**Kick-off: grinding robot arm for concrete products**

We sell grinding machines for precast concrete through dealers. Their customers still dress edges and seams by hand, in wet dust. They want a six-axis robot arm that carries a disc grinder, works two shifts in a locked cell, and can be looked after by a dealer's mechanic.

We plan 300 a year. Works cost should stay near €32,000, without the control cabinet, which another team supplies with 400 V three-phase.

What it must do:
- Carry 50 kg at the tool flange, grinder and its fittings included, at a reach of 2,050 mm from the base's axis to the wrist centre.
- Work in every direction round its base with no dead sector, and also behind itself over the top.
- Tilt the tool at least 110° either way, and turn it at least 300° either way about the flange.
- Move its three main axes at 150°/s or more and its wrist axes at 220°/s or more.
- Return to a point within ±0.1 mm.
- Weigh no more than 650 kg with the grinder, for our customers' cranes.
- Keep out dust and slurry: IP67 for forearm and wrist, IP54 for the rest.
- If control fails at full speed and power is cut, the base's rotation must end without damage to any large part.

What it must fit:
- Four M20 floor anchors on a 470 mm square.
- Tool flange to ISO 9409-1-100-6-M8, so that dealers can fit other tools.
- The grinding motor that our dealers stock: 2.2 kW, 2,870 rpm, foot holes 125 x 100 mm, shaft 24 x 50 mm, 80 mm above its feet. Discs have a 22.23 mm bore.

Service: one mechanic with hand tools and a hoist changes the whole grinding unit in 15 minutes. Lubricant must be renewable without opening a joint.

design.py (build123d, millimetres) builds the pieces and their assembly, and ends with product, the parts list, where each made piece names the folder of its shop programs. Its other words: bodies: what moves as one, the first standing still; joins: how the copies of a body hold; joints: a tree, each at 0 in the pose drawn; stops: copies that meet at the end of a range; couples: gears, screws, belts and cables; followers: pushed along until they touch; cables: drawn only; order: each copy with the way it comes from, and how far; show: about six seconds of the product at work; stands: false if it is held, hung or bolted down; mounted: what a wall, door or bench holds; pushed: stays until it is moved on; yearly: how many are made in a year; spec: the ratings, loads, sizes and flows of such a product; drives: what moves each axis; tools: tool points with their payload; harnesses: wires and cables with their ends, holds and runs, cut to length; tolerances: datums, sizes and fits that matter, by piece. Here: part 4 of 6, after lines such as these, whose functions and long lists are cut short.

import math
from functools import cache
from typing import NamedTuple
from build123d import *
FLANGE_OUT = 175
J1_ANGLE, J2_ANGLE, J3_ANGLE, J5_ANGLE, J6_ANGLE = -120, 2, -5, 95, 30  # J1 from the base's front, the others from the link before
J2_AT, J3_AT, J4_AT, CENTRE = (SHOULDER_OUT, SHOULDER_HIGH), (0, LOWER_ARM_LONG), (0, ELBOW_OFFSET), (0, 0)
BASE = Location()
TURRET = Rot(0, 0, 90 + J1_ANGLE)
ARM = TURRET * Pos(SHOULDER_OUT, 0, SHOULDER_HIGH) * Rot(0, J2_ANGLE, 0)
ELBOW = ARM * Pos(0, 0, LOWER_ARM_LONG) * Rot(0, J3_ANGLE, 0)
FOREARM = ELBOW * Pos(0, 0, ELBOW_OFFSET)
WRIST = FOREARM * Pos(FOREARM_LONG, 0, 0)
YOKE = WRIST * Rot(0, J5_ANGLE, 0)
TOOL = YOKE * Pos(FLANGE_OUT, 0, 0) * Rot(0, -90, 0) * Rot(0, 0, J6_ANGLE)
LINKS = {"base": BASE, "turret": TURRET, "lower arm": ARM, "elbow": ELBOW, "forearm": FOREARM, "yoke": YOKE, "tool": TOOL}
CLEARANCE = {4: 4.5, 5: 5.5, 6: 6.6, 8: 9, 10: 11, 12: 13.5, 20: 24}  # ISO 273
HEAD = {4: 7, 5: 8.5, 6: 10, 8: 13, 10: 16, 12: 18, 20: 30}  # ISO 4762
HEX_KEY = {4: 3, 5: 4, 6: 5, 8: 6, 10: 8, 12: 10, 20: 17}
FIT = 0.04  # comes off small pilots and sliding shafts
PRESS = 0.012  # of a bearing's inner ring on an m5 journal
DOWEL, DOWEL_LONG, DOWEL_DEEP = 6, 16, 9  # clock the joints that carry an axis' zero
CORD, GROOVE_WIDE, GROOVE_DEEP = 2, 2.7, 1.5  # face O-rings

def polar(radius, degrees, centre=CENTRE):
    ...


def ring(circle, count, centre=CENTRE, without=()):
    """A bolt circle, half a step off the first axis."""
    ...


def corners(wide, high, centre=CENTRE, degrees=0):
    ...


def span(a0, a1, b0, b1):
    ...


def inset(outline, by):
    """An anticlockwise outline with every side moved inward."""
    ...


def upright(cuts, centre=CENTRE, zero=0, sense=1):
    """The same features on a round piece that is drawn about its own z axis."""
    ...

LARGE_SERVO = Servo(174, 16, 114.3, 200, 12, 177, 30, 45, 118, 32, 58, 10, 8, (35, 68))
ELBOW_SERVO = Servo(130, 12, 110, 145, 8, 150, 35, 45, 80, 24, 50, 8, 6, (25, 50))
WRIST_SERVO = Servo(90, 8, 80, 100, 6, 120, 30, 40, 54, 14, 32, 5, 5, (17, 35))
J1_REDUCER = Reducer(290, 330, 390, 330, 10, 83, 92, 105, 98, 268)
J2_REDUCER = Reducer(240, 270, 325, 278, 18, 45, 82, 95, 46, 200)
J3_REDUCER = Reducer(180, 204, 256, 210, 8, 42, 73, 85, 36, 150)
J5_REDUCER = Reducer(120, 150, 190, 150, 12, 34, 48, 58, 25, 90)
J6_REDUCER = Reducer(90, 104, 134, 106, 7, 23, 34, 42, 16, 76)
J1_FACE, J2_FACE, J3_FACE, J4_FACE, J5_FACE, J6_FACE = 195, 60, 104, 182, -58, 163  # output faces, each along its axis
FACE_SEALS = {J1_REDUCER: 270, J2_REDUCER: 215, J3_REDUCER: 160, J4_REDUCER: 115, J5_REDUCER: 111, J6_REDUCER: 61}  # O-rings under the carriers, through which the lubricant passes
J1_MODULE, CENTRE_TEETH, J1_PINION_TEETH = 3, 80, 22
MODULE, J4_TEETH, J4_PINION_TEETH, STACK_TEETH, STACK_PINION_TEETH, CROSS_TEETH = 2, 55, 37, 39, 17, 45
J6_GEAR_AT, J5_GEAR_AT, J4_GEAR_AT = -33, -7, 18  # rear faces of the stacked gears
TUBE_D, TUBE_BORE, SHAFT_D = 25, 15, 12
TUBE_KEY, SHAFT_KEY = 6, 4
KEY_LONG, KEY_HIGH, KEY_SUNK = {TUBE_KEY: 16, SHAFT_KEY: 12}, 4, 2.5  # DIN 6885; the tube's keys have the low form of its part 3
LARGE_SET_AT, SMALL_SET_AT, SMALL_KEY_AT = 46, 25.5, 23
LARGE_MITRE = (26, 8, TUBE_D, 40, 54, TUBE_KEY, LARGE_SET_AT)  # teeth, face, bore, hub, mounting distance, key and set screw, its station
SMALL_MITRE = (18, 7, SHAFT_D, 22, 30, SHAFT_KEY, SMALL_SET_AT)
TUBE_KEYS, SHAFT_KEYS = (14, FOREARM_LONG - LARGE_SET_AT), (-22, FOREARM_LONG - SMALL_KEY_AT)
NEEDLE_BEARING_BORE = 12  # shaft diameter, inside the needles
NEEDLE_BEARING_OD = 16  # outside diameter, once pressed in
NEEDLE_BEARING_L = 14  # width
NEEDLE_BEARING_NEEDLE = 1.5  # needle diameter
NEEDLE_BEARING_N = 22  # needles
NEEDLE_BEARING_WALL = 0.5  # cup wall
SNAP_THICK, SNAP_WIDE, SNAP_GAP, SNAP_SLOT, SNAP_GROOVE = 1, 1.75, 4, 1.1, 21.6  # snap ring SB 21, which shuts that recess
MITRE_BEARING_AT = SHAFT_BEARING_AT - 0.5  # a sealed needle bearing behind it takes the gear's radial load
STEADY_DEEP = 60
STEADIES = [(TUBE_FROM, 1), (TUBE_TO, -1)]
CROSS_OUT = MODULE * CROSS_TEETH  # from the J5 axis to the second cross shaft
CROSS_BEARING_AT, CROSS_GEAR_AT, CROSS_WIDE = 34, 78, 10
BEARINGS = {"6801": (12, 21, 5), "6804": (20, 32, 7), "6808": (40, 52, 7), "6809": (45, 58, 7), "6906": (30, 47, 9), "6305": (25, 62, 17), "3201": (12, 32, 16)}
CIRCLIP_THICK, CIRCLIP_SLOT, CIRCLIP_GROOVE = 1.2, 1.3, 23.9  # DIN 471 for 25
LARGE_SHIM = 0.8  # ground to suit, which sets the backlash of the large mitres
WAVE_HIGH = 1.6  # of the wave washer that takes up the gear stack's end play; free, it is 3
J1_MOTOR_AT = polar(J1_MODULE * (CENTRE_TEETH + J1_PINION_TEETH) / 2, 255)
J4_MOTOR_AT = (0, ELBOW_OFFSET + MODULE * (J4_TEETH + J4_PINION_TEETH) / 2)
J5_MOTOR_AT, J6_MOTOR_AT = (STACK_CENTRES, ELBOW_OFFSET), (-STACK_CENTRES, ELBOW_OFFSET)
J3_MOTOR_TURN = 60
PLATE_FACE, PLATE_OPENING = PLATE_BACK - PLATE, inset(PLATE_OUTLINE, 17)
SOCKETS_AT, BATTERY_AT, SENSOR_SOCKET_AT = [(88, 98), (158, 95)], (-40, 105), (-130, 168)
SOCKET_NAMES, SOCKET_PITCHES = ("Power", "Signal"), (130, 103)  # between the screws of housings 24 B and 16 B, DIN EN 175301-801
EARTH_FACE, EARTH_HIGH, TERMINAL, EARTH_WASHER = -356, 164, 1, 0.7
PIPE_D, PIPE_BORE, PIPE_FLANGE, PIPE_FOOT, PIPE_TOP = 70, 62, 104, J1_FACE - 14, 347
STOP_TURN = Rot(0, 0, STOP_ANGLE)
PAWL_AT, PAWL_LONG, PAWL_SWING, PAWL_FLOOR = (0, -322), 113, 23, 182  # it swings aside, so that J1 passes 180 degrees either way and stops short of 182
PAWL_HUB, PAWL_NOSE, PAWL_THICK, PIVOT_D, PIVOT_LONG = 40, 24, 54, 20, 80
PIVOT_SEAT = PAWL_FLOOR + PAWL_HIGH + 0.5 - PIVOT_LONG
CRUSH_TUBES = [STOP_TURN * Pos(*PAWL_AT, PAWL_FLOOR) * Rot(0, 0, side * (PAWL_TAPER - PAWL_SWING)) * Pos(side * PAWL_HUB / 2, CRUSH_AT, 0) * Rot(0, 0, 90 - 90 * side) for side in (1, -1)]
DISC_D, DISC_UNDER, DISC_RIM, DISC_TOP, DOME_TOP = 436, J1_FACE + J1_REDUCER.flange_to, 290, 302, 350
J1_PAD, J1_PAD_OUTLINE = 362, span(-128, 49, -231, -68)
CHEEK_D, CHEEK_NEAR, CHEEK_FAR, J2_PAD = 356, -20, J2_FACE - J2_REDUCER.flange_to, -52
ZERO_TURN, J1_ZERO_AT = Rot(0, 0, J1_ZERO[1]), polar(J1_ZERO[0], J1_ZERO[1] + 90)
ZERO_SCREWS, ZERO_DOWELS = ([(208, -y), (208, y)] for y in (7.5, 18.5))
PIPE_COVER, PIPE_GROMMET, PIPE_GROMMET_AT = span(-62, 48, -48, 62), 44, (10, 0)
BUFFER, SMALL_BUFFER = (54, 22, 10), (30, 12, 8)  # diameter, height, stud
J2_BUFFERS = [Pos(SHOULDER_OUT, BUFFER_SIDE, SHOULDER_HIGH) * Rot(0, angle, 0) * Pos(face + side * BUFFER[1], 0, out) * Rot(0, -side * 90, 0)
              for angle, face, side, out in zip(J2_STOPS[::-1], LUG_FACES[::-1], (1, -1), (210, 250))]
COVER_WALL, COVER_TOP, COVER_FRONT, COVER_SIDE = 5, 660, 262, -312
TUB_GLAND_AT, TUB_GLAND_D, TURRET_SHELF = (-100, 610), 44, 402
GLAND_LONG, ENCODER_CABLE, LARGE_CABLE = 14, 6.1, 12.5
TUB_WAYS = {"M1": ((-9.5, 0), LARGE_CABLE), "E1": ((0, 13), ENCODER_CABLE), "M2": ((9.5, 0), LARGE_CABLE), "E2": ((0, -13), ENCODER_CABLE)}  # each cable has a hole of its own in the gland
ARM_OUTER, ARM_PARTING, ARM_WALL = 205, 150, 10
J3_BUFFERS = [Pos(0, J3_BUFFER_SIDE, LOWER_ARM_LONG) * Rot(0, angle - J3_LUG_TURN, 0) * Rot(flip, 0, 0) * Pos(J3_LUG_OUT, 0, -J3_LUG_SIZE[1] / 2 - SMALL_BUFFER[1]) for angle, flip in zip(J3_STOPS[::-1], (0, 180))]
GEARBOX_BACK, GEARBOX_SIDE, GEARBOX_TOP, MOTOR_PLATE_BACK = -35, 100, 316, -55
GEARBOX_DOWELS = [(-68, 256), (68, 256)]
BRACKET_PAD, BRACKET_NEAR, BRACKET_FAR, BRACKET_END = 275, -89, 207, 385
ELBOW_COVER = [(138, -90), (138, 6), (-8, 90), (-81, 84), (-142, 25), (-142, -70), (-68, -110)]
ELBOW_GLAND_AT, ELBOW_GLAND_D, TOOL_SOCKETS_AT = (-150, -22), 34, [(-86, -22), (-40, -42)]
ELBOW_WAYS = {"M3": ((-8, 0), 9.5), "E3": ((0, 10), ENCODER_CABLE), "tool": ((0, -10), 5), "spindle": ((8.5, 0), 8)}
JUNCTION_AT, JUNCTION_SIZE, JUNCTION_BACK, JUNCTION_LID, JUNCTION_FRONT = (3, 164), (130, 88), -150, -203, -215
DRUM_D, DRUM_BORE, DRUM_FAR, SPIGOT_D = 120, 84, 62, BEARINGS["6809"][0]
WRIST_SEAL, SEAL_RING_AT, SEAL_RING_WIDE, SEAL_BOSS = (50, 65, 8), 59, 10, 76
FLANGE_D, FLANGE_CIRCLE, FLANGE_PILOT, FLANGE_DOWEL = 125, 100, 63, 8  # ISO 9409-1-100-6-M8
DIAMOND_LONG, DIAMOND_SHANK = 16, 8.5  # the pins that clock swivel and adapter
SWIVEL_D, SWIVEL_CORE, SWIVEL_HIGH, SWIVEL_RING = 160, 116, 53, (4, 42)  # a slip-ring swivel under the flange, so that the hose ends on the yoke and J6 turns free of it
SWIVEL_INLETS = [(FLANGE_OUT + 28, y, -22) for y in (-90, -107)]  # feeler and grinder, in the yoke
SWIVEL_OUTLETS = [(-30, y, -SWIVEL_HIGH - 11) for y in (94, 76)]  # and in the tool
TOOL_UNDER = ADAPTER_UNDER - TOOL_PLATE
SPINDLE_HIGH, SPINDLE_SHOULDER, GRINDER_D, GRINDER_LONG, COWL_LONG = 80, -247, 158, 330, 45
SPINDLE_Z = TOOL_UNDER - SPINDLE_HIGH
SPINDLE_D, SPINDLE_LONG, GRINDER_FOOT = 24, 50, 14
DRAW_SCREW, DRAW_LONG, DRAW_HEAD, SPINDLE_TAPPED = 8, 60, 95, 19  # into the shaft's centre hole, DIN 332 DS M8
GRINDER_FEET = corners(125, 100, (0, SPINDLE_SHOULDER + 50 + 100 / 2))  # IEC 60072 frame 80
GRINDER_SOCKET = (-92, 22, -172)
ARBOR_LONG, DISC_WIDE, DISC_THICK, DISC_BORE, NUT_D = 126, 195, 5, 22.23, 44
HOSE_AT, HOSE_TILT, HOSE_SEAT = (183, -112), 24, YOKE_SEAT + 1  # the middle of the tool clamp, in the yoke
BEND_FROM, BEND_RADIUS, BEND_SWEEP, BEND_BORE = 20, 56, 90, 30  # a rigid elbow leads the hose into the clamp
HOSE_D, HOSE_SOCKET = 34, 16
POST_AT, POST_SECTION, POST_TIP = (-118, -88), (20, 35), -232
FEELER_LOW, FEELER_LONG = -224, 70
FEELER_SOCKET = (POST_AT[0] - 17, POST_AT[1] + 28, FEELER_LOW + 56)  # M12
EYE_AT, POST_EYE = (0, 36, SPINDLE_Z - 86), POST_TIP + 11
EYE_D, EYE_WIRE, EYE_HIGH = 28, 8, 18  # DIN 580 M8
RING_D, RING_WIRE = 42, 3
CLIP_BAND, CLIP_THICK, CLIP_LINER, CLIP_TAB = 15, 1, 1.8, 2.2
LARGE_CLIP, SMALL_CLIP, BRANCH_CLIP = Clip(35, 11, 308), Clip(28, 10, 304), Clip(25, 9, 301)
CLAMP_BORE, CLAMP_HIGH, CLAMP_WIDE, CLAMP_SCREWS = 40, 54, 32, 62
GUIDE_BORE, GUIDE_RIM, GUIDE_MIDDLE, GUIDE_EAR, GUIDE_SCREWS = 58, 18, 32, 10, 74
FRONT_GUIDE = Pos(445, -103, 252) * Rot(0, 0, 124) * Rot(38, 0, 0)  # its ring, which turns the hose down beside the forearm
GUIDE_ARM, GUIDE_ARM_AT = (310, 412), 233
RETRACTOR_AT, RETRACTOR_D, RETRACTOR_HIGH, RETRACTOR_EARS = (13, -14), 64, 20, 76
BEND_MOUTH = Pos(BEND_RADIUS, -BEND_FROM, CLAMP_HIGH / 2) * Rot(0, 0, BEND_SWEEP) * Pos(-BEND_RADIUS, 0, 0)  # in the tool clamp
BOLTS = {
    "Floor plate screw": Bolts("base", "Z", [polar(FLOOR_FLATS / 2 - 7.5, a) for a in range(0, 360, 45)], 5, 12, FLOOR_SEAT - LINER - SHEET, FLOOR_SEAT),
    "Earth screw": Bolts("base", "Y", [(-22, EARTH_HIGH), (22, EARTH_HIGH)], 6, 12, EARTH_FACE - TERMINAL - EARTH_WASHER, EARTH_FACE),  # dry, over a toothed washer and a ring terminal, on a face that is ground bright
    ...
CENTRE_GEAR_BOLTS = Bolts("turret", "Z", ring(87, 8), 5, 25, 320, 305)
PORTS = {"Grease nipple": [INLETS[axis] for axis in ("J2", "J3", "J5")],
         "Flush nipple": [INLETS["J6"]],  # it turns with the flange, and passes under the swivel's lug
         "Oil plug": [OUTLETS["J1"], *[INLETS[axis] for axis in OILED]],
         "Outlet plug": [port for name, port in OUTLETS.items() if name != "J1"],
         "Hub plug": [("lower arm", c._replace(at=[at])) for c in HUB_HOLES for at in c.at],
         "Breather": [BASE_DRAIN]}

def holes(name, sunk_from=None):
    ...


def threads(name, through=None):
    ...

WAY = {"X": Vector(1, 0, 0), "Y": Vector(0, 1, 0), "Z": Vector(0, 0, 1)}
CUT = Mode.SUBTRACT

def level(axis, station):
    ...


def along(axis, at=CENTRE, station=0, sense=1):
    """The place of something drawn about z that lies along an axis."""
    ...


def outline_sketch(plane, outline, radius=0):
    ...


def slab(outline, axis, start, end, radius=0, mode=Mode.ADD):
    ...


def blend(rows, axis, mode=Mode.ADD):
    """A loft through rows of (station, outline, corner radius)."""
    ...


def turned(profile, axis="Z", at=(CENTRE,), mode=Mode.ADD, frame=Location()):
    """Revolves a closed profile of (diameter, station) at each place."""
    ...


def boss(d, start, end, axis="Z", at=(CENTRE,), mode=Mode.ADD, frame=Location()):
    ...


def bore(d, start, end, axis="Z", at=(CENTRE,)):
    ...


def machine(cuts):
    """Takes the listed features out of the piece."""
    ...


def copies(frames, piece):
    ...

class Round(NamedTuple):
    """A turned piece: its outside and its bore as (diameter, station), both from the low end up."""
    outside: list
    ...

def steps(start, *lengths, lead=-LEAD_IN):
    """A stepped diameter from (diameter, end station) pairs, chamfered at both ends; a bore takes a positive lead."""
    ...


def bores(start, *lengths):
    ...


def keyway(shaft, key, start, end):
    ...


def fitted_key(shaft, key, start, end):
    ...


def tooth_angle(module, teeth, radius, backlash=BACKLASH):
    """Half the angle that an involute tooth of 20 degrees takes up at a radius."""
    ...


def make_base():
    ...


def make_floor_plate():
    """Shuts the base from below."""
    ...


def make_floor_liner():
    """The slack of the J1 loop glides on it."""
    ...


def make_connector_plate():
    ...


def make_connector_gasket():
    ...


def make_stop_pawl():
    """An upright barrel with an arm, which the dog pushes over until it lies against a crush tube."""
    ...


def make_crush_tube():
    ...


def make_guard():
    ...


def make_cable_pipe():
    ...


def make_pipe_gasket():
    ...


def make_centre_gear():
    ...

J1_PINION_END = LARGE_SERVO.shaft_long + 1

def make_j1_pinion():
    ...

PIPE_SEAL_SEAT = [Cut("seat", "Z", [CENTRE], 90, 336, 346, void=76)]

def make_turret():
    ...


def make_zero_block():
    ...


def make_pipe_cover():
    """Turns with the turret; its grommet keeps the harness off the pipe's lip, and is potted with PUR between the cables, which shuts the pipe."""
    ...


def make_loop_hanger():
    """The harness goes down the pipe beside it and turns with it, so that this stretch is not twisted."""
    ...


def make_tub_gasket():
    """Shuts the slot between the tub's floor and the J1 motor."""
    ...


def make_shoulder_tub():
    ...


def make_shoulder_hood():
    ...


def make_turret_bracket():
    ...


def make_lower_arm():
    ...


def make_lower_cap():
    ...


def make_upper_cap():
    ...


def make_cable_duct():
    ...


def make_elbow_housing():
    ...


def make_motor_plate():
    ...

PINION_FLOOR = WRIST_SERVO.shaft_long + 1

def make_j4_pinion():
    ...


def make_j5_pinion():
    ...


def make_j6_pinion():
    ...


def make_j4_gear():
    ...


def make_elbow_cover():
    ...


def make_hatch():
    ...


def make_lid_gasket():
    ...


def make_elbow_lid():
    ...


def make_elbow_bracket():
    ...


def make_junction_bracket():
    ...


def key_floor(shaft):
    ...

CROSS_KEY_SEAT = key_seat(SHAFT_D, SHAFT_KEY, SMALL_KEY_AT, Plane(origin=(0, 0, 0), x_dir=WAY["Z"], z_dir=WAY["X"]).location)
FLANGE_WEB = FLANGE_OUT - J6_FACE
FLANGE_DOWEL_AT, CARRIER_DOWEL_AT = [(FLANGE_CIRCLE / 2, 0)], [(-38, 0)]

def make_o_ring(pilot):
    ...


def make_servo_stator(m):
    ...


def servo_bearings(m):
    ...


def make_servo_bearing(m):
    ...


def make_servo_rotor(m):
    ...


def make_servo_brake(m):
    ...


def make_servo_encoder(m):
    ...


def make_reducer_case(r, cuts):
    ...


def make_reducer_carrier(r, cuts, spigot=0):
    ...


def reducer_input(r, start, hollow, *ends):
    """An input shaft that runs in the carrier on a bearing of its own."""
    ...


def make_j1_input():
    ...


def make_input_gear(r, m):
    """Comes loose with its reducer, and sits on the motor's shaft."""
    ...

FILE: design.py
def make_j5_input():
    with BuildPart() as shaft:
        reducer_input(J5_REDUCER, -25, 0, (J5_REDUCER.sun - 0.02, J5_REDUCER.high))
        boss(TUBE_D + 8, J5_FACE + LARGE_MITRE[4] + LARGE_SHIM, 2.5)  # collar for the mitre gear
        fitted_key(TUBE_D, TUBE_KEY, -20, -4.5)
    return shaft.part


def make_j6_input():
    apex = J6_FACE - CROSS_OUT
    with BuildPart() as shaft:
        reducer_input(J6_REDUCER, 10, 0, (J6_REDUCER.sun - 0.02, apex - SMALL_MITRE[4]), (SHAFT_D - 0.02, apex - 15))
        fitted_key(SHAFT_D, SHAFT_KEY, apex - SMALL_KEY_AT - 5, apex - SMALL_KEY_AT + 5)
    return shaft.part


def make_mitre_gear(teeth, face, hole, hub, distance, key, screw_at):
    """The cones' apex is the origin, the hub lies toward +z."""
    pitch = MODULE * teeth / 2
    toe = 1 - face / (pitch * math.sqrt(2))
    under = 1.25 * MODULE / math.sqrt(2)
    virtual = teeth * math.sqrt(2)
    flank = [polar(r, tooth_angle(MODULE, virtual, r, 0.2)) for r in (MODULE * (virtual / 2 + k) for k in (-1.4, -0.6, 0, 0.5, 1))]
    flank += [(x, -y) for x, y in flank[::-1]]
    sections = [outline_sketch(Plane(origin=(0, 0, 2 * pitch * f), x_dir=(1, 0, -1), z_dir=(1, 0, 1)), [(x * f, y * f) for x, y in flank]) for f in (toe + 0.005, 0.995)]
    with BuildPart() as tooth:
        loft(sections, ruled=True)
    with BuildPart() as gear:
        turned([(hole, (pitch + under) * toe + 1), (2 * (pitch - under) * toe - 2, (pitch + under) * toe + 1), (2 * (pitch - under) * toe, (pitch + under) * toe), (2 * (pitch - under), pitch + under),
                (2 * (pitch - under) - 2, pitch + under + 1), (hub, pitch + under + 1), (hub, distance - 1), (hole + 6, distance - 1), (hole + 6, distance), (hole, distance)])
        with PolarLocations(0, teeth):
            add(tooth.part)
        keyway(hole, key, 0, distance)
        bore(key, 0, hub, "Y", [(0, screw_at)])
    return gear.part


# ---------------------------------------------------------------- bought: grinder and electrics
def make_grinder_housing():
    back, shield, core = COWL_LONG - GRINDER_LONG, GRINDER_D - 4, 130
    fins_from, fins_to = -56, back + 22
    with BuildPart() as housing:
        with BuildSketch(Plane.XZ) as half:
            Polygon((0, back), (shield / 2, back), (shield / 2, fins_to - 6), (core / 2, fins_to - 6), (core / 2, fins_from), (shield / 2, fins_from), (shield / 2, -14), (38, -10), (34, -1), (0, -1), align=None)
            fillet([v for v in half.vertices() if abs(v.Y + 14) < 0.1], 16)
        revolve(axis=Axis.Z)
        with BuildSketch(Plane.XY.offset(fins_from)) as fins:  # four banks of parallel fins
            with PolarLocations(GRINDER_D / 2 - 14, 4, 45):
                with GridLocations(0, 12, 1, 7):
                    Rectangle(32, 3.5)
            Circle(GRINDER_D / 2, mode=Mode.INTERSECT)
        extrude(fins.sketch, amount=fins_to - fins_from)
        for side in (-1, 1):
            slab([(side * x, y) for x, y in ((30, 52), (48, 42), (52, SPINDLE_HIGH - GRINDER_FOOT), (76, SPINDLE_HIGH - GRINDER_FOOT), (76, SPINDLE_HIGH), (30, SPINDLE_HIGH))], "Z", -165, -35)  # feet
        bore(8, SPINDLE_HIGH - GRINDER_FOOT, SPINDLE_HIGH, "Y", [(x, SPINDLE_SHOULDER - y) for x, y in GRINDER_FEET])
        lugs = ring(shield - 2, 4)
        boss(18, back, fins_to - 2, at=lugs)
        for at in lugs:
            slab(ring(10 / math.cos(math.pi / 6), 6, at), "Z", fins_to - 2, fins_to + 3)  # the end shield's bolts
        slab(span(-50, 48, -268, -180), "X", -108, -40, 12)  # terminal box
        slab(span(-52, 50, -270, -178), "X", -115, -108, 13)
        boss(24, -182, GRINDER_SOCKET[2], at=[GRINDER_SOCKET[:2]])  # M23 socket
        slab(span(-21, 21, fins_to - 6, -132), "Y", -shield / 2 + 2, -60, 4)  # pad
        slab(span(-18, 18, -215, -140), "Y", -shield / 2 + 1, -60, 2)  # rating plate
        boss(4, -shield / 2, -60, "Y", span(-14, 14, -210, -145))
        eye = (0, EYE_AT[2] - SPINDLE_Z)
        slab(corners(20, 24, (0, eye[1] + 2)), "Z", SPINDLE_SHOULDER - EYE_AT[1] - 1.5, SPINDLE_SHOULDER - EYE_AT[1] + 1.5, 7)
        bore(10, back, back + 10, at=[eye])
        bore(30.1, back, 0)
        bore(75, -230, -70)
    return housing.part


def make_grinder_cowl():
    end, d = -GRINDER_LONG, GRINDER_D
    with BuildPart() as cowl:
        boss(d, end, end + COWL_LONG)
        fillet(cowl.edges().sort_by(Axis.Z)[0], 14)
        offset(amount=-2, openings=cowl.faces().sort_by(Axis.Z)[-1])
        bore(11, end, end + 3, at=ring(110, 18) + ring(74, 12) + ring(38, 6))
    return cowl.part


def make_grinder_rotor():
    with BuildPart() as rotor:
        turned(Round(steps(12 - GRINDER_LONG, (30, -229.7), (74, -70.3), (30, 0), (SPINDLE_D - 0.02, SPINDLE_LONG)), []).profile)
        fitted_key(SPINDLE_D, 8, 5, SPINDLE_LONG - 5)
        bore(DRAW_SCREW, SPINDLE_LONG - SPINDLE_TAPPED, SPINDLE_LONG)
        with BuildSketch(Plane.XY.offset(16 - GRINDER_LONG)) as fan:
            with PolarLocations(38, 7):
                Rectangle(52, 3)
        extrude(fan.sketch, amount=24)
    return rotor.part

def make_disc():  # it runs without a guard, inside a locked cell
    with BuildPart() as disc:
        turned([(DISC_BORE, 0), (DISC_WIDE, 0), (DISC_WIDE, DISC_THICK), (DISC_WIDE - 2, DISC_THICK + 1), (142, DISC_THICK + 1), (140, DISC_THICK), (DISC_BORE, DISC_THICK)])
    return disc.part


def make_feeler():
    face, y = POST_AT[0] - POST_SECTION[0] / 2, POST_AT[1]
    pivot, roller = Vector(face - 7, FEELER_LOW + FEELER_LONG - 2), Vector(face - 40, FEELER_LOW + 4)
    with BuildPart() as switch:
        slab(span(y - 16, y + 16, FEELER_LOW - 4, FEELER_LOW + FEELER_LONG), "X", face - 8, face, 3)
        with BuildSketch(level("Y", y)) as lever:
            SlotCenterPoint((pivot + roller) / 2, roller, 12)
            SlotCenterPoint((pivot + roller) / 2, (pivot + roller * 3) / 4, 4, mode=CUT)
        extrude(lever.sketch, amount=3, both=True)
        boss(7, y - 6, y + 6, "Y", [(p.X, p.Y) for p in (pivot, roller)])  # pins
        boss(15, y - 5, y + 5, "Y", [(roller.X, roller.Y)])
        turned([(0, roller.X), (6, roller.X), (6, face - 20), (9, face - 20), (9, face - 13), (12, face - 12), (12, face - 4), (0, face - 4)], "X", [(y, roller.Y + 1)])  # plunger and its boot
        boss(12, y + 10, FEELER_SOCKET[1], "Y", [FEELER_SOCKET[::2]])
        machine(holes("Feeler screw"))
    return switch.part


def make_eye_bolt():
    with BuildPart() as bolt:
        turned([(0, -13), (7, -13), (8, -12.5), (8, 0), (20, 0), (20, 2), (14, 6), (0, 6)])
        with Locations((0, 0, EYE_HIGH + 0.5)):
            Torus(EYE_D / 2, EYE_WIRE / 2, rotation=(0, 90, 0))
    return bolt.part


def make_swivel_core():
    """Has the flange's pattern on both faces, ISO 9409-1-100-6-M8; its two leads leave by a block at the back."""
    top, under = (-z for z in SWIVEL_RING)
    with BuildPart() as core:
        turned(Round(steps(-SWIVEL_HIGH, (SWIVEL_D, under - 2), (FLANGE_D, under - 0.1), (SWIVEL_CORE, top + 0.1), (FLANGE_D, 0), (FLANGE_PILOT - FIT, 5.5)), bores(-SWIVEL_HIGH, (FLANGE_PILOT, 6 - SWIVEL_HIGH), (48, 5.5))).profile)
        slab(span(-20, 20, 66, 104), "Z", TOOL_UNDER, under - 6, 4)
        boss(15, SWIVEL_OUTLETS[0][0], 0, "X", [at[1:] for at in SWIVEL_OUTLETS])
        bore(CLEARANCE[8], -SWIVEL_HIGH, 0, at=BOLTS["Adapter screw"].at)
        for face, floor in ((0, -DIAMOND_SHANK), (-SWIVEL_HIGH, DIAMOND_SHANK - SWIVEL_HIGH)):
            bore(FLANGE_DOWEL, face, floor, at=FLANGE_DOWEL_AT)
    return core.part


def make_swivel_ring():
    """Carries the brushes, and runs on the core in its own bearings."""
    start, end = (FLANGE_OUT + z for z in SWIVEL_RING)
    lug = BOLTS["Swivel screw"].at[0]
    with BuildPart() as brushes:
        turned(Round(steps(start, (SWIVEL_D, end), lead=-2), bores(start, (SWIVEL_CORE + 0.1, end))).profile, "X")
        slab(span(-116, -68, -12, 34), "X", start + 12, end - 3, 5)  # terminal housing
        boss(15, SWIVEL_INLETS[0][2], 0, at=[at[:2] for at in SWIVEL_INLETS])
        slab(span(lug[0] - 8, start + 14, lug[1] - 9, lug[1] + 11), "Y", HOSE_SEAT, -46, 4)
        machine(threads("Swivel screw"))
    return brushes.part


def make_tag_ring():
    with BuildPart() as loop:
        Torus(RING_D / 2, RING_WIRE / 2)
    return loop.part


def make_socket(pitch):
    with BuildPart() as socket:
        slab(corners(43, pitch + 10), "Z", 0, 4, 4)
        slab(corners(40, pitch - 11), "Z", 4, 26, 4)
        slab(corners(34, pitch - 25), "Z", -16, 0, 3)
        bore(CLEARANCE[4], 0, 4, at=corners(32, pitch))
    return socket.part


def make_plug_hood(pitch):
    with BuildPart() as hood:
        blend([(26, corners(43, pitch - 10), 5), (72, corners(43, pitch - 10), 5), (96, corners(40, pitch - 37), 8)], "Z")
        turned([(0, 96), (38, 96), (38, 106), (34, 106), (34, 122), (26, 130), (0, 130)])  # gland
        boss(8, -26, 26, "X", [(-22, 36), (22, 36)])  # locking pegs
    return hood.part


CELL_D, CELL_LONG, CELL_DEEP = 14.5, 50.5, -9  # IEC LR6
CELLS_AT = [17 * (k - 1.5) for k in range(4)]


def make_battery_box():
    with BuildPart() as box:
        slab(corners(106, 82), "Z", 0, 4, 5)
        slab(corners(78, 60), "Z", -20, 0, 3)
        for x in CELLS_AT:
            slab(corners(CELL_D + 0.2, CELL_LONG + 0.1, (x, 0)), "Z", CELL_DEEP - CELL_D / 2, 4, mode=CUT)
        bore(4, -8, 4, at=[(0, -34), (0, 34)])
        bore(CLEARANCE[4], 0, 4, at=corners(96, 72))
    return box.part


def make_battery_lid():
    with BuildPart() as lid:
        blend([(4, corners(86, 80), 10), (14, corners(82, 78), 10)], "Z")
        for x in CELLS_AT:
            slab(corners(6, 36, (x, 0)), "Z", CELL_DEEP + CELL_D / 2 + 0.1, 4)
        bore(CLEARANCE[4], 4, 14, at=[(0, -34), (0, 34)])
    return lid.part


JUNCTION_GLANDS = [(-178, 152), (-178, 180)]  # feeler, grinder


def make_junction_box():
    with BuildPart() as box:
        slab(corners(*JUNCTION_SIZE, JUNCTION_AT), "Y", JUNCTION_LID, JUNCTION_BACK, 7)
        boss(18, JUNCTION_AT[0] - 83, JUNCTION_AT[0] + 83, "X", JUNCTION_GLANDS)
        slab(inset(corners(*JUNCTION_SIZE, JUNCTION_AT), 3), "Y", JUNCTION_LID, JUNCTION_BACK - 3, 4, CUT)
        boss(11, JUNCTION_LID, JUNCTION_BACK - 1, "Y", BOLTS["Junction lid screw"].at)
        for at, d in zip(JUNCTION_GLANDS, (5.2, 8.2)):
            bore(d, -90, 0, "X", [at])
        bore(10.2, 0, 90, "X", JUNCTION_GLANDS)
        slab(corners(20, 54, (JUNCTION_AT[0], 170)), "Y", -186, JUNCTION_BACK - 1)  # terminal strip
        machine(holes("Junction box screw") + threads("Junction lid screw"))
    return box.part


def make_junction_lid():
    with BuildPart() as lid:
        slab(corners(*JUNCTION_SIZE, JUNCTION_AT), "Y", JUNCTION_FRONT, JUNCTION_LID, 7)
        fillet(lid.edges().group_by(Axis.Y)[0], 2)
        slab(corners(102, 80, JUNCTION_AT), "Y", JUNCTION_FRONT + 3, JUNCTION_LID, 4, CUT)
        machine(holes("Junction lid screw", JUNCTION_FRONT))
    return lid.part


def make_tool_socket():  # socket and mated plug as one piece
    with BuildPart() as socket:
        slab(corners(37, 37), "Z", 0, 3, 4)
        turned([(0, -12), (21, -12), (21, 1), (24, 1), (24, 10), (29, 10), (29, 26), (22, 28), (20, 46), (12, 52), (0, 52)])
        bore(CLEARANCE[4], 0, 3, at=corners(28, 28))
    return socket.part


def make_clip_band(c):
    loop, bend, leg = c.high - CLIP_THICK / 2, 2, CLIP_TAB - CLIP_THICK / 2
    fall = math.degrees(math.asin((c.high - leg - bend) / (loop + bend)))
    knee, end = polar(loop + bend, fall)[0], c.reach + CLIP_BAND / 2
    with BuildPart() as band:
        with BuildLine(Plane.XZ) as path:
            Line((end, CLIP_THICK / 2), (0, CLIP_THICK / 2))
            CenterArc((0, c.high), loop, -90, -270 - fall)
            CenterArc((knee, leg + bend), bend, 180 - fall, 90 + fall)
            Line((knee, leg), (end, leg))
        sweep(outline_sketch(level("X", end), corners(CLIP_BAND, CLIP_THICK, (0, CLIP_THICK / 2))), path=path.line)
        bore(6.4, -1, 5, at=[(c.reach, 0)])
        fillet(band.edges().filter_by(Axis.Z).group_by(Axis.X)[-1], 0.4 * CLIP_BAND)
    return band.part


def make_clip_liner(c):
    with BuildPart() as liner:
        with BuildSketch(Plane.YZ) as channel:
            Polygon(*span(-CLIP_BAND / 2 - 1.2, CLIP_BAND / 2 + 1.2, -0.8, CLIP_THICK + CLIP_LINER), align=None)
            Polygon(*corners(CLIP_BAND + 0.1, CLIP_THICK + 0.1, (0, CLIP_THICK / 2)), align=None, mode=CUT)
            Polygon(*corners(CLIP_BAND - 4, 1.2, (0, -0.5)), align=None, mode=CUT)
        extrude(channel.sketch, amount=c.run)
        revolve(channel.sketch, axis=Axis((0, 0, c.high), WAY["Y"]), revolution_arc=c.arc)
        split(bisect_by=Plane.XY)
    return liner.part


def make_clamp():
    with BuildPart() as clamp:
        slab(corners(CLAMP_SCREWS + 18, CLAMP_WIDE), "Z", 0, CLAMP_HIGH, 4)
        turned(Round(steps(-CLAMP_WIDE / 2, (CLAMP_BORE, CLAMP_WIDE / 2), lead=2), []).profile, "Y", [(0, CLAMP_HIGH / 2)], CUT)
        bore(CLEARANCE[6], 0, CLAMP_HIGH, at=BOLTS["Tool clamp screw"].at)
    return clamp.part


def make_hose_elbow():
    with BuildPart() as elbow:
        with BuildSketch(Plane.XZ.offset(BEND_FROM)) as wall:
            with Locations((0, CLAMP_HIGH / 2)):
                Circle(CLAMP_BORE / 2)
                Circle(BEND_BORE / 2, mode=CUT)
        revolve(axis=Axis((BEND_RADIUS, -BEND_FROM, 0), WAY["Z"]), revolution_arc=BEND_SWEEP)
        extrude(wall.sketch, amount=BEND_FROM + CLAMP_WIDE / 2, dir=WAY["Y"])
        turned(Round(steps(-HOSE_SOCKET, (CLAMP_BORE + 3, 0), lead=-1), bores(-HOSE_SOCKET, (HOSE_D, 0))).profile, "Y", frame=BEND_MOUTH)
    return elbow.part


def guide_ring(place):
    """Fully rounded, so that the hose's ribs slide over it at any slant."""
    with Locations(place * Rot(90, 0, 0)):
        Torus((GUIDE_BORE + GUIDE_RIM) / 2, GUIDE_RIM / 2)


def make_guide():
    with BuildPart() as guide:
        guide_ring(Pos(0, 0, GUIDE_MIDDLE))
        split(bisect_by=Plane.XY)
        for x, y in BOLTS["Rear guide screw"].at:
            slab(span(x - 11, x + 11, -11, y + 8), "Z", 0, GUIDE_EAR, 4)
        bore(CLEARANCE[6], 0, GUIDE_EAR, at=BOLTS["Rear guide screw"].at)
    return guide.part


def make_front_guide():
    with BuildPart() as guide:
        guide_ring(FRONT_GUIDE)
        slab(span(*GUIDE_ARM, GUIDE_ARM_AT - 11, GUIDE_ARM_AT + 11), "Y", BRACKET_NEAR - GUIDE_EAR, BRACKET_NEAR, 6)
        machine(holes("Front guide screw"))
    return guide.part


def make_retractor():
    with BuildPart() as reel:
        slab(corners(RETRACTOR_EARS + 14, 20, RETRACTOR_AT), "Z", GEARBOX_TOP, BOLTS["Retractor screw"].head, 6)
        turned(Round(steps(GEARBOX_TOP, (RETRACTOR_D, GEARBOX_TOP + RETRACTOR_HIGH), lead=-1.5), []).profile, at=[RETRACTOR_AT])
        machine(holes("Retractor screw"))
    return reel.part


def make_grommet():
    with BuildPart() as grommet:
        turned(Round(steps(-2, (PIPE_GROMMET + 4, 0), (PIPE_GROMMET, COVER_WALL), (PIPE_GROMMET + 2.5, COVER_WALL + 2)), bores(-2, (LARGE_CLIP.d, COVER_WALL + 2))).profile)
    return grommet.part


def make_gland(hole, ways):
    """Its holes are drawn as the cables widen them."""
    start, end = COVER_WALL + 2 - GLAND_LONG, COVER_WALL + 2
    with BuildPart() as gland:
        turned(Round(steps(start, (hole + 6, 0), (hole, COVER_WALL), (hole + 2.5, end)), []).profile)
        for at, d in ways.values():
            bore(d, start, end, at=[at])
    return gland.part


# ---------------------------------------------------------------- bought: standard parts
@cache
def make_cap_screw(size, long):
    with BuildPart() as screw:
        turned(Round(steps(-long, (size, 0), (HEAD[size], size)), []).profile)
        slab(ring(HEX_KEY[size] / math.cos(math.pi / 6), 6), "Z", 0.45 * size, size, mode=CUT)
    return screw.part


def make_button_screw():  # ISO 7380, M8 x 20
    with BuildPart() as screw:
        with BuildSketch(Plane.XZ):
            with BuildLine():
                Polyline((2.9, 4.4), (0, 4.4), (0, -20), (3.4, -20), (4, -19.4), (4, 0), (7, 0), (7, 0.7))
                RadiusArc((2.9, 4.4), (7, 0.7), 8)
            make_face()
        revolve(axis=Axis.Z)
        slab(ring(5 / math.cos(math.pi / 6), 6), "Z", 1.8, 4.4, mode=CUT)
    return screw.part


@cache
def make_set_screw(size, long):
    with BuildPart() as screw:
        turned(Round(steps(-long, (size, 0)), []).profile)
        slab(ring(size / 2 / math.cos(math.pi / 6), 6), "Z", -0.4 * size, 0, mode=CUT)
    return screw.part


@cache
def make_pin(d, start, end):
    with BuildPart() as pin:
        turned(Round(steps(start, (d, end)), []).profile)
    return pin.part


def make_diamond_pin():
    """Its head bears on two lands, so that it only clocks the piece that the pilot centres."""
    with BuildPart() as pin:
        turned(Round(steps(0, (FLANGE_DOWEL + PRESS, DIAMOND_SHANK - 1), (FLANGE_DOWEL - 2, DIAMOND_SHANK + 1), (FLANGE_DOWEL - 0.01, DIAMOND_LONG)), []).profile)
        with BuildSketch(Plane.XY.offset(DIAMOND_SHANK)):
            Circle(FLANGE_DOWEL)
            Polygon((3.1, 0), (0, 5.4), (-3.1, 0), (0, -5.4), align=None, mode=CUT)
        extrude(amount=DIAMOND_LONG - DIAMOND_SHANK, mode=CUT)
    return pin.part


def make_dowel():
    return make_pin(DOWEL, 0, DOWEL_LONG)


@cache
def make_washer(inner, outer, thick):
    with BuildPart() as washer:
        turned(span(inner, outer, 0, thick))
    return washer.part


@cache
def make_bearing_ring(size, outer):
    d, big, wide = BEARINGS[size]
    low, high, gap = d + 0.3 * (big - d), d + 0.6 * (big - d), 0.05 * outer
    race = [(low + gap, 0), (low + gap, 0.3 * wide - gap), (high + gap, 0.3 * wide - gap), (high + gap, 0.7 * wide + gap), (low + gap, 0.7 * wide + gap), (low + gap, wide)]
    if outer:
        race[:1], race[-1:] = [(high, 0), (high, 0.4), (low + gap, 0.4)], [(low + gap, wide - 0.4), (high, wide - 0.4), (high, wide)]
    with BuildPart() as bearing_ring:
        turned([*race, (big if outer else d, wide), (big if outer else d, 0)])
    return bearing_ring.part


def make_shaft_seal(d, big, wide):
    with BuildPart() as seal:
        turned([(d + 3, 0), (big, 0), (big, wide), (big - 4, wide), (big - 4, 0.3 * wide), (d + 5, 0.3 * wide), (d + 5, 0.9 * wide), (d + 2, 0.9 * wide), (d, 0.7 * wide), (d + 3, 0.3 * wide)])
    return seal.part


def make_seal_ring():
    with BuildPart() as track:
        turned([(SPIGOT_D, 0), (WRIST_SEAL[0], 0), (WRIST_SEAL[0], SEAL_RING_WIDE - 2), (WRIST_SEAL[0] - 1.6, SEAL_RING_WIDE), (SPIGOT_D, SEAL_RING_WIDE)])
    return track.part


def make_needle_bearing_cup():
    with BuildPart() as cup:
        Cylinder(NEEDLE_BEARING_OD / 2, NEEDLE_BEARING_L)
        fillet(cup.edges().filter_by(GeomType.CIRCLE), 0.8 * NEEDLE_BEARING_WALL)  # drawn and rolled over
        Cylinder(NEEDLE_BEARING_OD / 2 - NEEDLE_BEARING_WALL, NEEDLE_BEARING_L - 2 * NEEDLE_BEARING_WALL, mode=Mode.SUBTRACT)
        Cylinder(NEEDLE_BEARING_BORE / 2 + 0.2 * NEEDLE_BEARING_NEEDLE, NEEDLE_BEARING_L, mode=Mode.SUBTRACT)  # the lips keep the cage in
    return Pos(0, 0, NEEDLE_BEARING_L / 2) * cup.part


def make_needle_bearing_needles():
    middle, room = (NEEDLE_BEARING_BORE + NEEDLE_BEARING_NEEDLE) / 2, NEEDLE_BEARING_L - 2 * NEEDLE_BEARING_WALL
    with BuildPart() as needles:
        Cylinder(middle + 0.25 * NEEDLE_BEARING_NEEDLE, room - 0.2)  # the cage
        Cylinder(middle - 0.2 * NEEDLE_BEARING_NEEDLE, room, mode=Mode.SUBTRACT)
        with PolarLocations(middle, NEEDLE_BEARING_N):
            Cylinder(NEEDLE_BEARING_NEEDLE / 2 - 0.01, room - 0.4 * NEEDLE_BEARING_NEEDLE - 0.6)
    return Pos(0, 0, NEEDLE_BEARING_L / 2) * needles.part


def make_circlip():
    with BuildPart() as circlip:
        with BuildSketch():
            with Locations((0, 0.6)):
                Circle(CIRCLIP_GROOVE / 2 + 2.4)
            with Locations((0, -13.5)):
                RectangleRounded(12.2, 4.6, 1)  # lugs
                Rectangle(4.2, 8, mode=CUT)
                with Locations((-4.1, 0), (4.1, 0)):
                    Circle(1, mode=CUT)
            Circle(CIRCLIP_GROOVE / 2, mode=CUT)
        extrude(amount=CIRCLIP_THICK)
    return circlip.part


def make_snap_ring():
    with BuildPart() as snap_ring:
        with BuildSketch():
            Circle(SNAP_GROOVE / 2)
            Circle(SNAP_GROOVE / 2 - SNAP_WIDE, mode=CUT)
            with Locations((0, SNAP_GROOVE / 2)):
                Rectangle(SNAP_GAP, SNAP_GROOVE / 2, mode=CUT)
        extrude(amount=SNAP_THICK)
    return snap_ring.part


def make_wave_washer():
    thick = 0.4
    wave = (WAVE_HIGH - thick) / 2
    rims = [Edge.make_spline([(*polar(d / 2, a), wave + wave * math.cos(math.radians(3 * a))) for a in range(0, 360, 10)], periodic=True) for d in (26.4, 31.6)]
    with BuildPart() as washer:
        extrude(Face.make_surface_from_curves(*rims), amount=thick, dir=WAY["Z"])
    return washer.part


def make_large_shim():
    with BuildPart() as shim:
        turned(span(TUBE_D + 0.1, 35, 0, LARGE_SHIM))
        keyway(TUBE_D, TUBE_KEY, 0, LARGE_SHIM)
    return shim.part


def make_pivot_screw():  # ISO 7379
    with BuildPart() as screw:
        turned(Round(steps(-22, (16, 0), (PIVOT_D - FIT, PIVOT_LONG), (30, PIVOT_LONG + 14)), []).profile)
        slab(ring(10 / math.cos(math.pi / 6), 6), "Z", PIVOT_LONG + 6, PIVOT_LONG + 14, mode=CUT)
    return screw.part


def make_key(size):
    with BuildPart() as key:
        with BuildSketch():
            SlotOverall(KEY_LONG[size], size)
        extrude(amount=KEY_HIGH)
    return key.part


def make_nipple():
    with BuildPart() as nipple:
        turned([(0, -5.5), (6, -5.5), (6, 4), (4.5, 6), (6.5, 8), (4, 10.5), (0, 10.5)])
        slab(ring(9 / math.cos(math.pi / 6), 6), "Z", 0, 3)
    return nipple.part


def make_flush_nipple():
    with BuildPart() as nipple:
        boss(6, -6, 0)
        slab(ring(7 / math.cos(math.pi / 6), 6), "Z", 0, 3)
        turned([(0, 1.5), (2, 1.5), (5, 3), (0, 3)], mode=CUT)  # the funnel for the gun's nozzle, DIN 3405
    return nipple.part


def make_breather():
    with BuildPart() as breather:
        turned([(4, -7), (8, -7), (8, 4), (10, 4), (9, 7), (0, 7), (0, 5), (4, 5)])
        slab(ring(12 / math.cos(math.pi / 6), 6), "Z", 0, 4)
        bore(4, 0, 4)
    return breather.part


def make_buffer(d, high, stud):
    with BuildPart() as buffer:
        turned([(0, -12), (stud, -12), (stud, 0), (d, 0), (d, high - 4), (d - 6, high), (0, high)])
    return buffer.part


# ---------------------------------------------------------------- places
J1_MOTOR = TURRET * along("Z", J1_MOTOR_AT, J1_PAD, -1)
J1_ROTOR = J1_MOTOR * Rot(0, 0, 180 / J1_PINION_TEETH - 75)
J1_CENTRE = TURRET * Rot(0, 0, 255)
J2_MOTOR = TURRET * along("Y", J2_AT, J2_PAD) * Rot(0, 0, 90)
J3_MOTOR = ELBOW * along("Y") * Rot(0, 0, -J3_MOTOR_TURN)
WRIST_MOTORS = [ELBOW * along("X", at, MOTOR_PLATE_BACK) for at in (J4_MOTOR_AT, J5_MOTOR_AT, J6_MOTOR_AT)]
WRIST_ROTORS = [motor * Rot(0, 0, turn) for motor, turn in zip(WRIST_MOTORS, (90, 0, 0))]
J1_CASE, J1_CARRIER = TURRET * Pos(0, 0, J1_FACE), Pos(0, 0, J1_FACE)
J2_CASE, J2_CARRIER = TURRET * along("Y", J2_AT, J2_FACE, -1), ARM * along("Y", CENTRE, J2_FACE, -1)
J3_CASE, J3_CARRIER = ELBOW * along("Y", CENTRE, J3_FACE, -1), ARM * along("Y", J3_AT, J3_FACE, -1)
J4_CASE = FOREARM * along("X", CENTRE, J4_FACE, -1)
J5_CASE, J5_CARRIER = (link * along("Y", CENTRE, J5_FACE, -1) for link in (YOKE, WRIST))
J6_CASE, J6_CARRIER = YOKE * along("X", CENTRE, J6_FACE, -1), TOOL * Pos(0, 0, FLANGE_WEB)
STACK, NECK = FOREARM * along("X"), WRIST * along("X")
TUBE = FOREARM * Rot(-90, 0, 0)
CROSS_TURN = J5_ANGLE - 186  # brings the cross gears into mesh
CROSS_SHAFTS = [WRIST * along("Y") * Rot(0, 0, 90), YOKE * along("Y", (CROSS_OUT, 0)) * Rot(0, 0, CROSS_TURN)]
CROSS_BEARINGS = [shaft * Pos(0, 0, CROSS_BEARING_AT + k * BEARINGS["3201"][2]) for shaft in CROSS_SHAFTS for k in (0, 1)]
LARGE_MITRES = [WRIST * along("X", sense=-1), WRIST * along("Y", sense=-1) * Rot(0, 0, 90)]
SMALL_MITRES = [LARGE_MITRES[0], *CROSS_SHAFTS, YOKE * along("X", CENTRE, CROSS_OUT) * Rot(0, 0, -90 - CROSS_TURN)]
SMALL_KEYS = [frame * Pos(x, 0, key_floor(SHAFT_D)) for frame, x in [*[(TUBE, x) for x in SHAFT_KEYS], *[(shaft * CROSS_KEY_SEAT.frame, SMALL_KEY_AT) for shaft in CROSS_SHAFTS]]]
STACK_BEARINGS = [STACK * Pos(0, 0, GEARBOX_BACK - 7), STACK * Pos(0, 0, J5_GEAR_AT)]
NEEDLE_BEARINGS = [FOREARM * along("X", CENTRE, end + inward * STEADY_DEEP, inward) for end, inward in STEADIES] + [FOREARM * along("X", CENTRE, MITRE_BEARING_AT, -1)]
SPINDLE = TOOL * along("Y", (0, SPINDLE_Z), SPINDLE_SHOULDER, -1)
PANEL_SOCKETS = [along("Y", at, PLATE_FACE, -1) for at in SOCKETS_AT]
BATTERY = along("Y", BATTERY_AT, PLATE_FACE, -1)
TOOL_SOCKETS = [*[ELBOW * along("X", at, BOLTS["Tool socket screw"].joint) for at in TOOL_SOCKETS_AT], along("Y", SENSOR_SOCKET_AT, PLATE_FACE, -1)]
PAWL = STOP_TURN * Pos(*PAWL_AT, PAWL_FLOOR)
TUB_GLAND, ELBOW_GLAND = TURRET * along("Y", TUB_GLAND_AT, J2_PAD, -1), ELBOW * along("X", ELBOW_GLAND_AT, ELBOW_COVER[4][0])
YOKE_BEARING = along("Y", CENTRE, SEAL_RING_AT + SEAL_RING_WIDE)
TAG_RING = TOOL * Pos(*EYE_AT) * Pos(0, 0, -RING_D / 2 - 3.1)
EYE_BOLT = TOOL * along("X", (POST_AT[1], POST_EYE), POST_AT[0] + POST_SECTION[0] / 2)


def set_at(station, radius):
    return Pos(0, radius, station) * Rot(-90, 0, 0)


def in_groove(face):
    return Pos(0, 0, face - GROOVE_DEEP / 2)


def places(holders):
    return [LINKS[link] * place for link, place in holders.values()]


def plug_places(kind, sunk=0.5):
    return [LINKS[link] * c.frame * along(c.axis, c.at[0], c.mouth - c.up * sunk, c.up) for link, c in PORTS[kind]]


def screws(name):
    b = BOLTS[name]
    return [LINKS[b.link] * b.frame * along(b.axis, at, b.head, b.up) * make_cap_screw(b.size, b.long) for at in b.at]


if __name__ == "__main__":
    assembly = Compound(children=[
        BASE * make_base(),  # Base-1
        BASE * make_connector_plate(),  # Connector plate-1
        BASE * make_floor_plate(),  # Floor plate-1
        BASE * make_floor_liner(),  # Floor liner-1
        BASE * make_connector_gasket(),  # Connector gasket-1
        *[along("Y", at, b.head) * make_washer(6.4, 11, EARTH_WASHER) for b in (BOLTS["Earth screw"], BOLTS["Plate earth screw"]) for at in b.at],  # Earth washer
        PAWL * make_stop_pawl(),  # Stop pawl-1
        STOP_TURN * Pos(*PAWL_AT, PIVOT_SEAT) * make_pivot_screw(),  # Pivot screw-1
        *copies(CRUSH_TUBES, make_crush_tube()),  # Crush tube
        BASE * make_guard(),  # Guard-1
        PANEL_SOCKETS[0] * make_socket(SOCKET_PITCHES[0]),  # Power socket-1
        PANEL_SOCKETS[0] * make_plug_hood(SOCKET_PITCHES[0]),  # Power hood-1
        PANEL_SOCKETS[1] * make_socket(SOCKET_PITCHES[1]),  # Signal socket-1
        PANEL_SOCKETS[1] * make_plug_hood(SOCKET_PITCHES[1]),  # Signal hood-1
        BATTERY * make_battery_box(),  # Battery box-1
        BATTERY * make_battery_lid(),  # Battery lid-1
        *[BATTERY * Pos(0, y, 14) * make_cap_screw(4, 14) for y in (-34, 34)],  # Battery lid screw
        *[BATTERY * along("Y", (x, CELL_DEEP), -s * CELL_LONG / 2, s) * make_pin(CELL_D, 0, CELL_LONG) for x, s in zip(CELLS_AT, (1, -1, 1, -1))],  # Cell
        BASE * make_pipe_gasket(),  # Pipe gasket-1
        BASE * make_cable_pipe(),  # Cable pipe-1
        J1_CARRIER * make_reducer_carrier(J1_REDUCER, upright(holes("J1 carrier screw"), zero=J1_FACE)),  # J1 reducer carrier-1
        J1_CASE * make_reducer_case(J1_REDUCER, upright(threads("J1 case screw"), zero=J1_FACE)),  # J1 reducer case-1
        J1_CENTRE * Pos(0, 0, J1_FACE) * make_j1_input(),  # J1 reducer input-1
        J1_CASE * in_groove(J1_REDUCER.flange_to) * make_o_ring(J1_REDUCER.pilot),  # J1 O ring-1
        J1_CARRIER * in_groove(GROOVE_DEEP) * make_o_ring(FACE_SEALS[J1_REDUCER]),  # J1 face O ring-1
        J1_CENTRE * make_centre_gear(),  # Centre gear-1
        *[J1_CENTRE * Pos(*at, CENTRE_GEAR_BOLTS.head) * make_cap_screw(5, 25) for at in CENTRE_GEAR_BOLTS.at],  # Centre gear screw
        TURRET * make_turret(),  # Turret-1
        TURRET * along("Z", CENTRE, PIPE_SEAL_SEAT[0].floor, -1) * make_shaft_seal(PIPE_D, 90, 10),  # Pipe seal-1
        *[TURRET * ZERO_TURN * Pos(*at, DISC_UNDER - DOWEL_LONG / 2) * make_dowel() for at in ZERO_DOWELS],  # Zero dowel
        TURRET * ZERO_TURN * make_zero_block(),  # Zero block-1
        TURRET * make_pipe_cover(),  # Pipe cover-1
        TURRET * along("Z", PIPE_GROMMET_AT, DOME_TOP + COVER_WALL, -1) * make_grommet(),  # Pipe grommet-1
        TURRET * make_loop_hanger(),  # Loop hanger-1
        TURRET * make_tub_gasket(),  # Tub gasket-1
        *copies([TURRET * frame for frame in J2_BUFFERS], make_buffer(*BUFFER)),  # Buffer
        *copies([ARM * frame for frame in J3_BUFFERS], make_buffer(*SMALL_BUFFER)),  # Small buffer
        *copies([J1_MOTOR, J2_MOTOR], make_servo_stator(LARGE_SERVO)),  # Large motor stator
        *copies([J1_ROTOR, J2_MOTOR], make_servo_rotor(LARGE_SERVO)),  # Large motor rotor
        *copies([m * Pos(0, 0, z) for m in (J1_MOTOR, J2_MOTOR) for z in servo_bearings(LARGE_SERVO)], make_servo_bearing(LARGE_SERVO)),  # Large motor bearing
        *copies([J1_MOTOR, J2_MOTOR], make_servo_brake(LARGE_SERVO)),  # Large motor brake
        *copies([J1_MOTOR, J2_MOTOR], make_servo_encoder(LARGE_SERVO)),  # Large motor encoder
        *copies([m * in_groove(0) for m in (J1_MOTOR, J2_MOTOR)], make_o_ring(LARGE_SERVO.pilot)),  # Large O ring
        J1_ROTOR * make_j1_pinion(),  # J1 pinion-1
        J1_ROTOR * Pos(0, 0, J1_PINION_END) * make_washer(8.4, 42, 3),  # J1 end washer-1
        J1_ROTOR * Pos(0, 0, J1_PINION_END + 3) * make_button_screw(),  # J1 end screw-1

        J2_CASE * make_reducer_case(J2_REDUCER, upright(holes("J2 case screw"), J2_AT, J2_FACE, -1)),  # J2 reducer case-1
        J2_CARRIER * make_reducer_carrier(J2_REDUCER, upright(threads("J2 carrier screw"), CENTRE, J2_FACE, -1)),  # J2 reducer carrier-1
        J2_MOTOR * make_input_gear(J2_REDUCER, LARGE_SERVO),  # J2 reducer input-1
        J2_MOTOR * Pos(0, 0, LARGE_SERVO.shaft_long + 10) * make_cap_screw(8, 25),  # J2 end screw-1
        J2_CASE * in_groove(J2_REDUCER.flange_to) * make_o_ring(J2_REDUCER.pilot),  # J2 O ring-1
        J2_CARRIER * in_groove(GROOVE_DEEP) * make_o_ring(FACE_SEALS[J2_REDUCER]),  # J2 face O ring-1
        TURRET * make_shoulder_tub(),  # Shoulder tub-1
        TURRET * make_shoulder_hood(),  # Shoulder hood-1
        TUB_GLAND * make_gland(TUB_GLAND_D, TUB_WAYS),  # Tub gland-1
        TURRET * make_turret_bracket(),  # Turret bracket-1
        ARM * make_lower_arm(),  # Lower arm-1
        ARM * along("Y", CENTRE, ARM_OUTER) * make_lower_cap(),  # Lower cap-1
        ARM * along("Y", J3_AT, ARM_OUTER) * make_upper_cap(),  # Upper cap-1
        ARM * make_cable_duct(),  # Cable duct-1
        J3_CASE * make_reducer_case(J3_REDUCER, upright(holes("J3 case screw", J3_FACE - J3_REDUCER.flange_from), CENTRE, J3_FACE, -1)),  # J3 reducer case-1
        J3_CARRIER * make_reducer_carrier(J3_REDUCER, upright(threads("J3 carrier screw"), J3_AT, J3_FACE, -1)),  # J3 reducer carrier-1
        J3_MOTOR * make_input_gear(J3_REDUCER, ELBOW_SERVO),  # J3 reducer input-1
        J3_MOTOR * Pos(0, 0, ELBOW_SERVO.shaft_long + 10) * make_cap_screw(6, 20),  # J3 end screw-1
        J3_CASE * in_groove(J3_REDUCER.flange_to) * make_o_ring(J3_REDUCER.pilot),  # J3 O ring-1
        J3_CARRIER * in_groove(GROOVE_DEEP) * make_o_ring(FACE_SEALS[J3_REDUCER]),  # J3 face O ring-1
        ELBOW * make_elbow_housing(),  # Elbow housing-1
        J3_MOTOR * make_servo_stator(ELBOW_SERVO),  # Elbow motor stator-1
        J3_MOTOR * make_servo_rotor(ELBOW_SERVO),  # Elbow motor rotor-1
        *copies([J3_MOTOR * Pos(0, 0, z) for z in servo_bearings(ELBOW_SERVO)], make_servo_bearing(ELBOW_SERVO)),  # Elbow motor bearing
        J3_MOTOR * make_servo_brake(ELBOW_SERVO),  # Elbow motor brake-1
        J3_MOTOR * make_servo_encoder(ELBOW_SERVO),  # Elbow motor encoder-1
        J3_MOTOR * in_groove(0) * make_o_ring(ELBOW_SERVO.pilot),  # Elbow O ring-1
        ELBOW * make_elbow_cover(),  # Elbow cover-1
        ELBOW * make_lid_gasket(),  # Lid gasket-1
        ELBOW * make_elbow_lid(),  # Elbow lid-1
        ELBOW_GLAND * make_gland(ELBOW_GLAND_D, ELBOW_WAYS),  # Elbow gland-1
        *copies(TOOL_SOCKETS, make_tool_socket()),  # Tool socket
        ELBOW * make_hatch(),  # Hatch-1
        ELBOW * make_elbow_bracket(),  # Elbow bracket-1
        ELBOW * make_junction_bracket(),  # Junction bracket-1
        ELBOW * make_junction_box(),  # Junction box-1
        ELBOW * make_junction_lid(),  # Junction lid-1
        ELBOW * make_motor_plate(),  # Motor plate-1
        *[ELBOW * along("X", at, GEARBOX_BACK - 8) * make_pin(6, 0, 16) for at in GEARBOX_DOWELS],  # Plate dowel
        *copies(WRIST_MOTORS, make_servo_stator(WRIST_SERVO)),  # Wrist motor stator
        *copies(WRIST_ROTORS, make_servo_rotor(WRIST_SERVO)),  # Wrist motor rotor
        *copies([m * Pos(0, 0, z) for m in WRIST_MOTORS for z in servo_bearings(WRIST_SERVO)], make_servo_bearing(WRIST_SERVO)),  # Wrist motor bearing
        *copies(WRIST_MOTORS, make_servo_brake(WRIST_SERVO)),  # Wrist motor brake
        *copies(WRIST_MOTORS, make_servo_encoder(WRIST_SERVO)),  # Wrist motor encoder
        *copies([m * in_groove(0) for m in WRIST_MOTORS], make_o_ring(WRIST_SERVO.pilot)),  # Wrist O ring
        WRIST_ROTORS[0] * make_j4_pinion(),  # J4 pinion-1
        WRIST_ROTORS[1] * make_j5_pinion(),  # J5 pinion-1
        WRIST_ROTORS[2] * make_j6_pinion(),  # J6 pinion-1
        *[m * Pos(0, 0, PINION_FLOOR) * make_washer(5.3, 18, 1.5) for m in WRIST_ROTORS],  # Pinion washer
        *[m * Pos(0, 0, PINION_FLOOR + 1.5) * make_cap_screw(5, 12) for m in WRIST_ROTORS],  # Pinion screw
        STACK * Rot(0, 0, 90) * make_j4_gear(),  # J4 gear-1
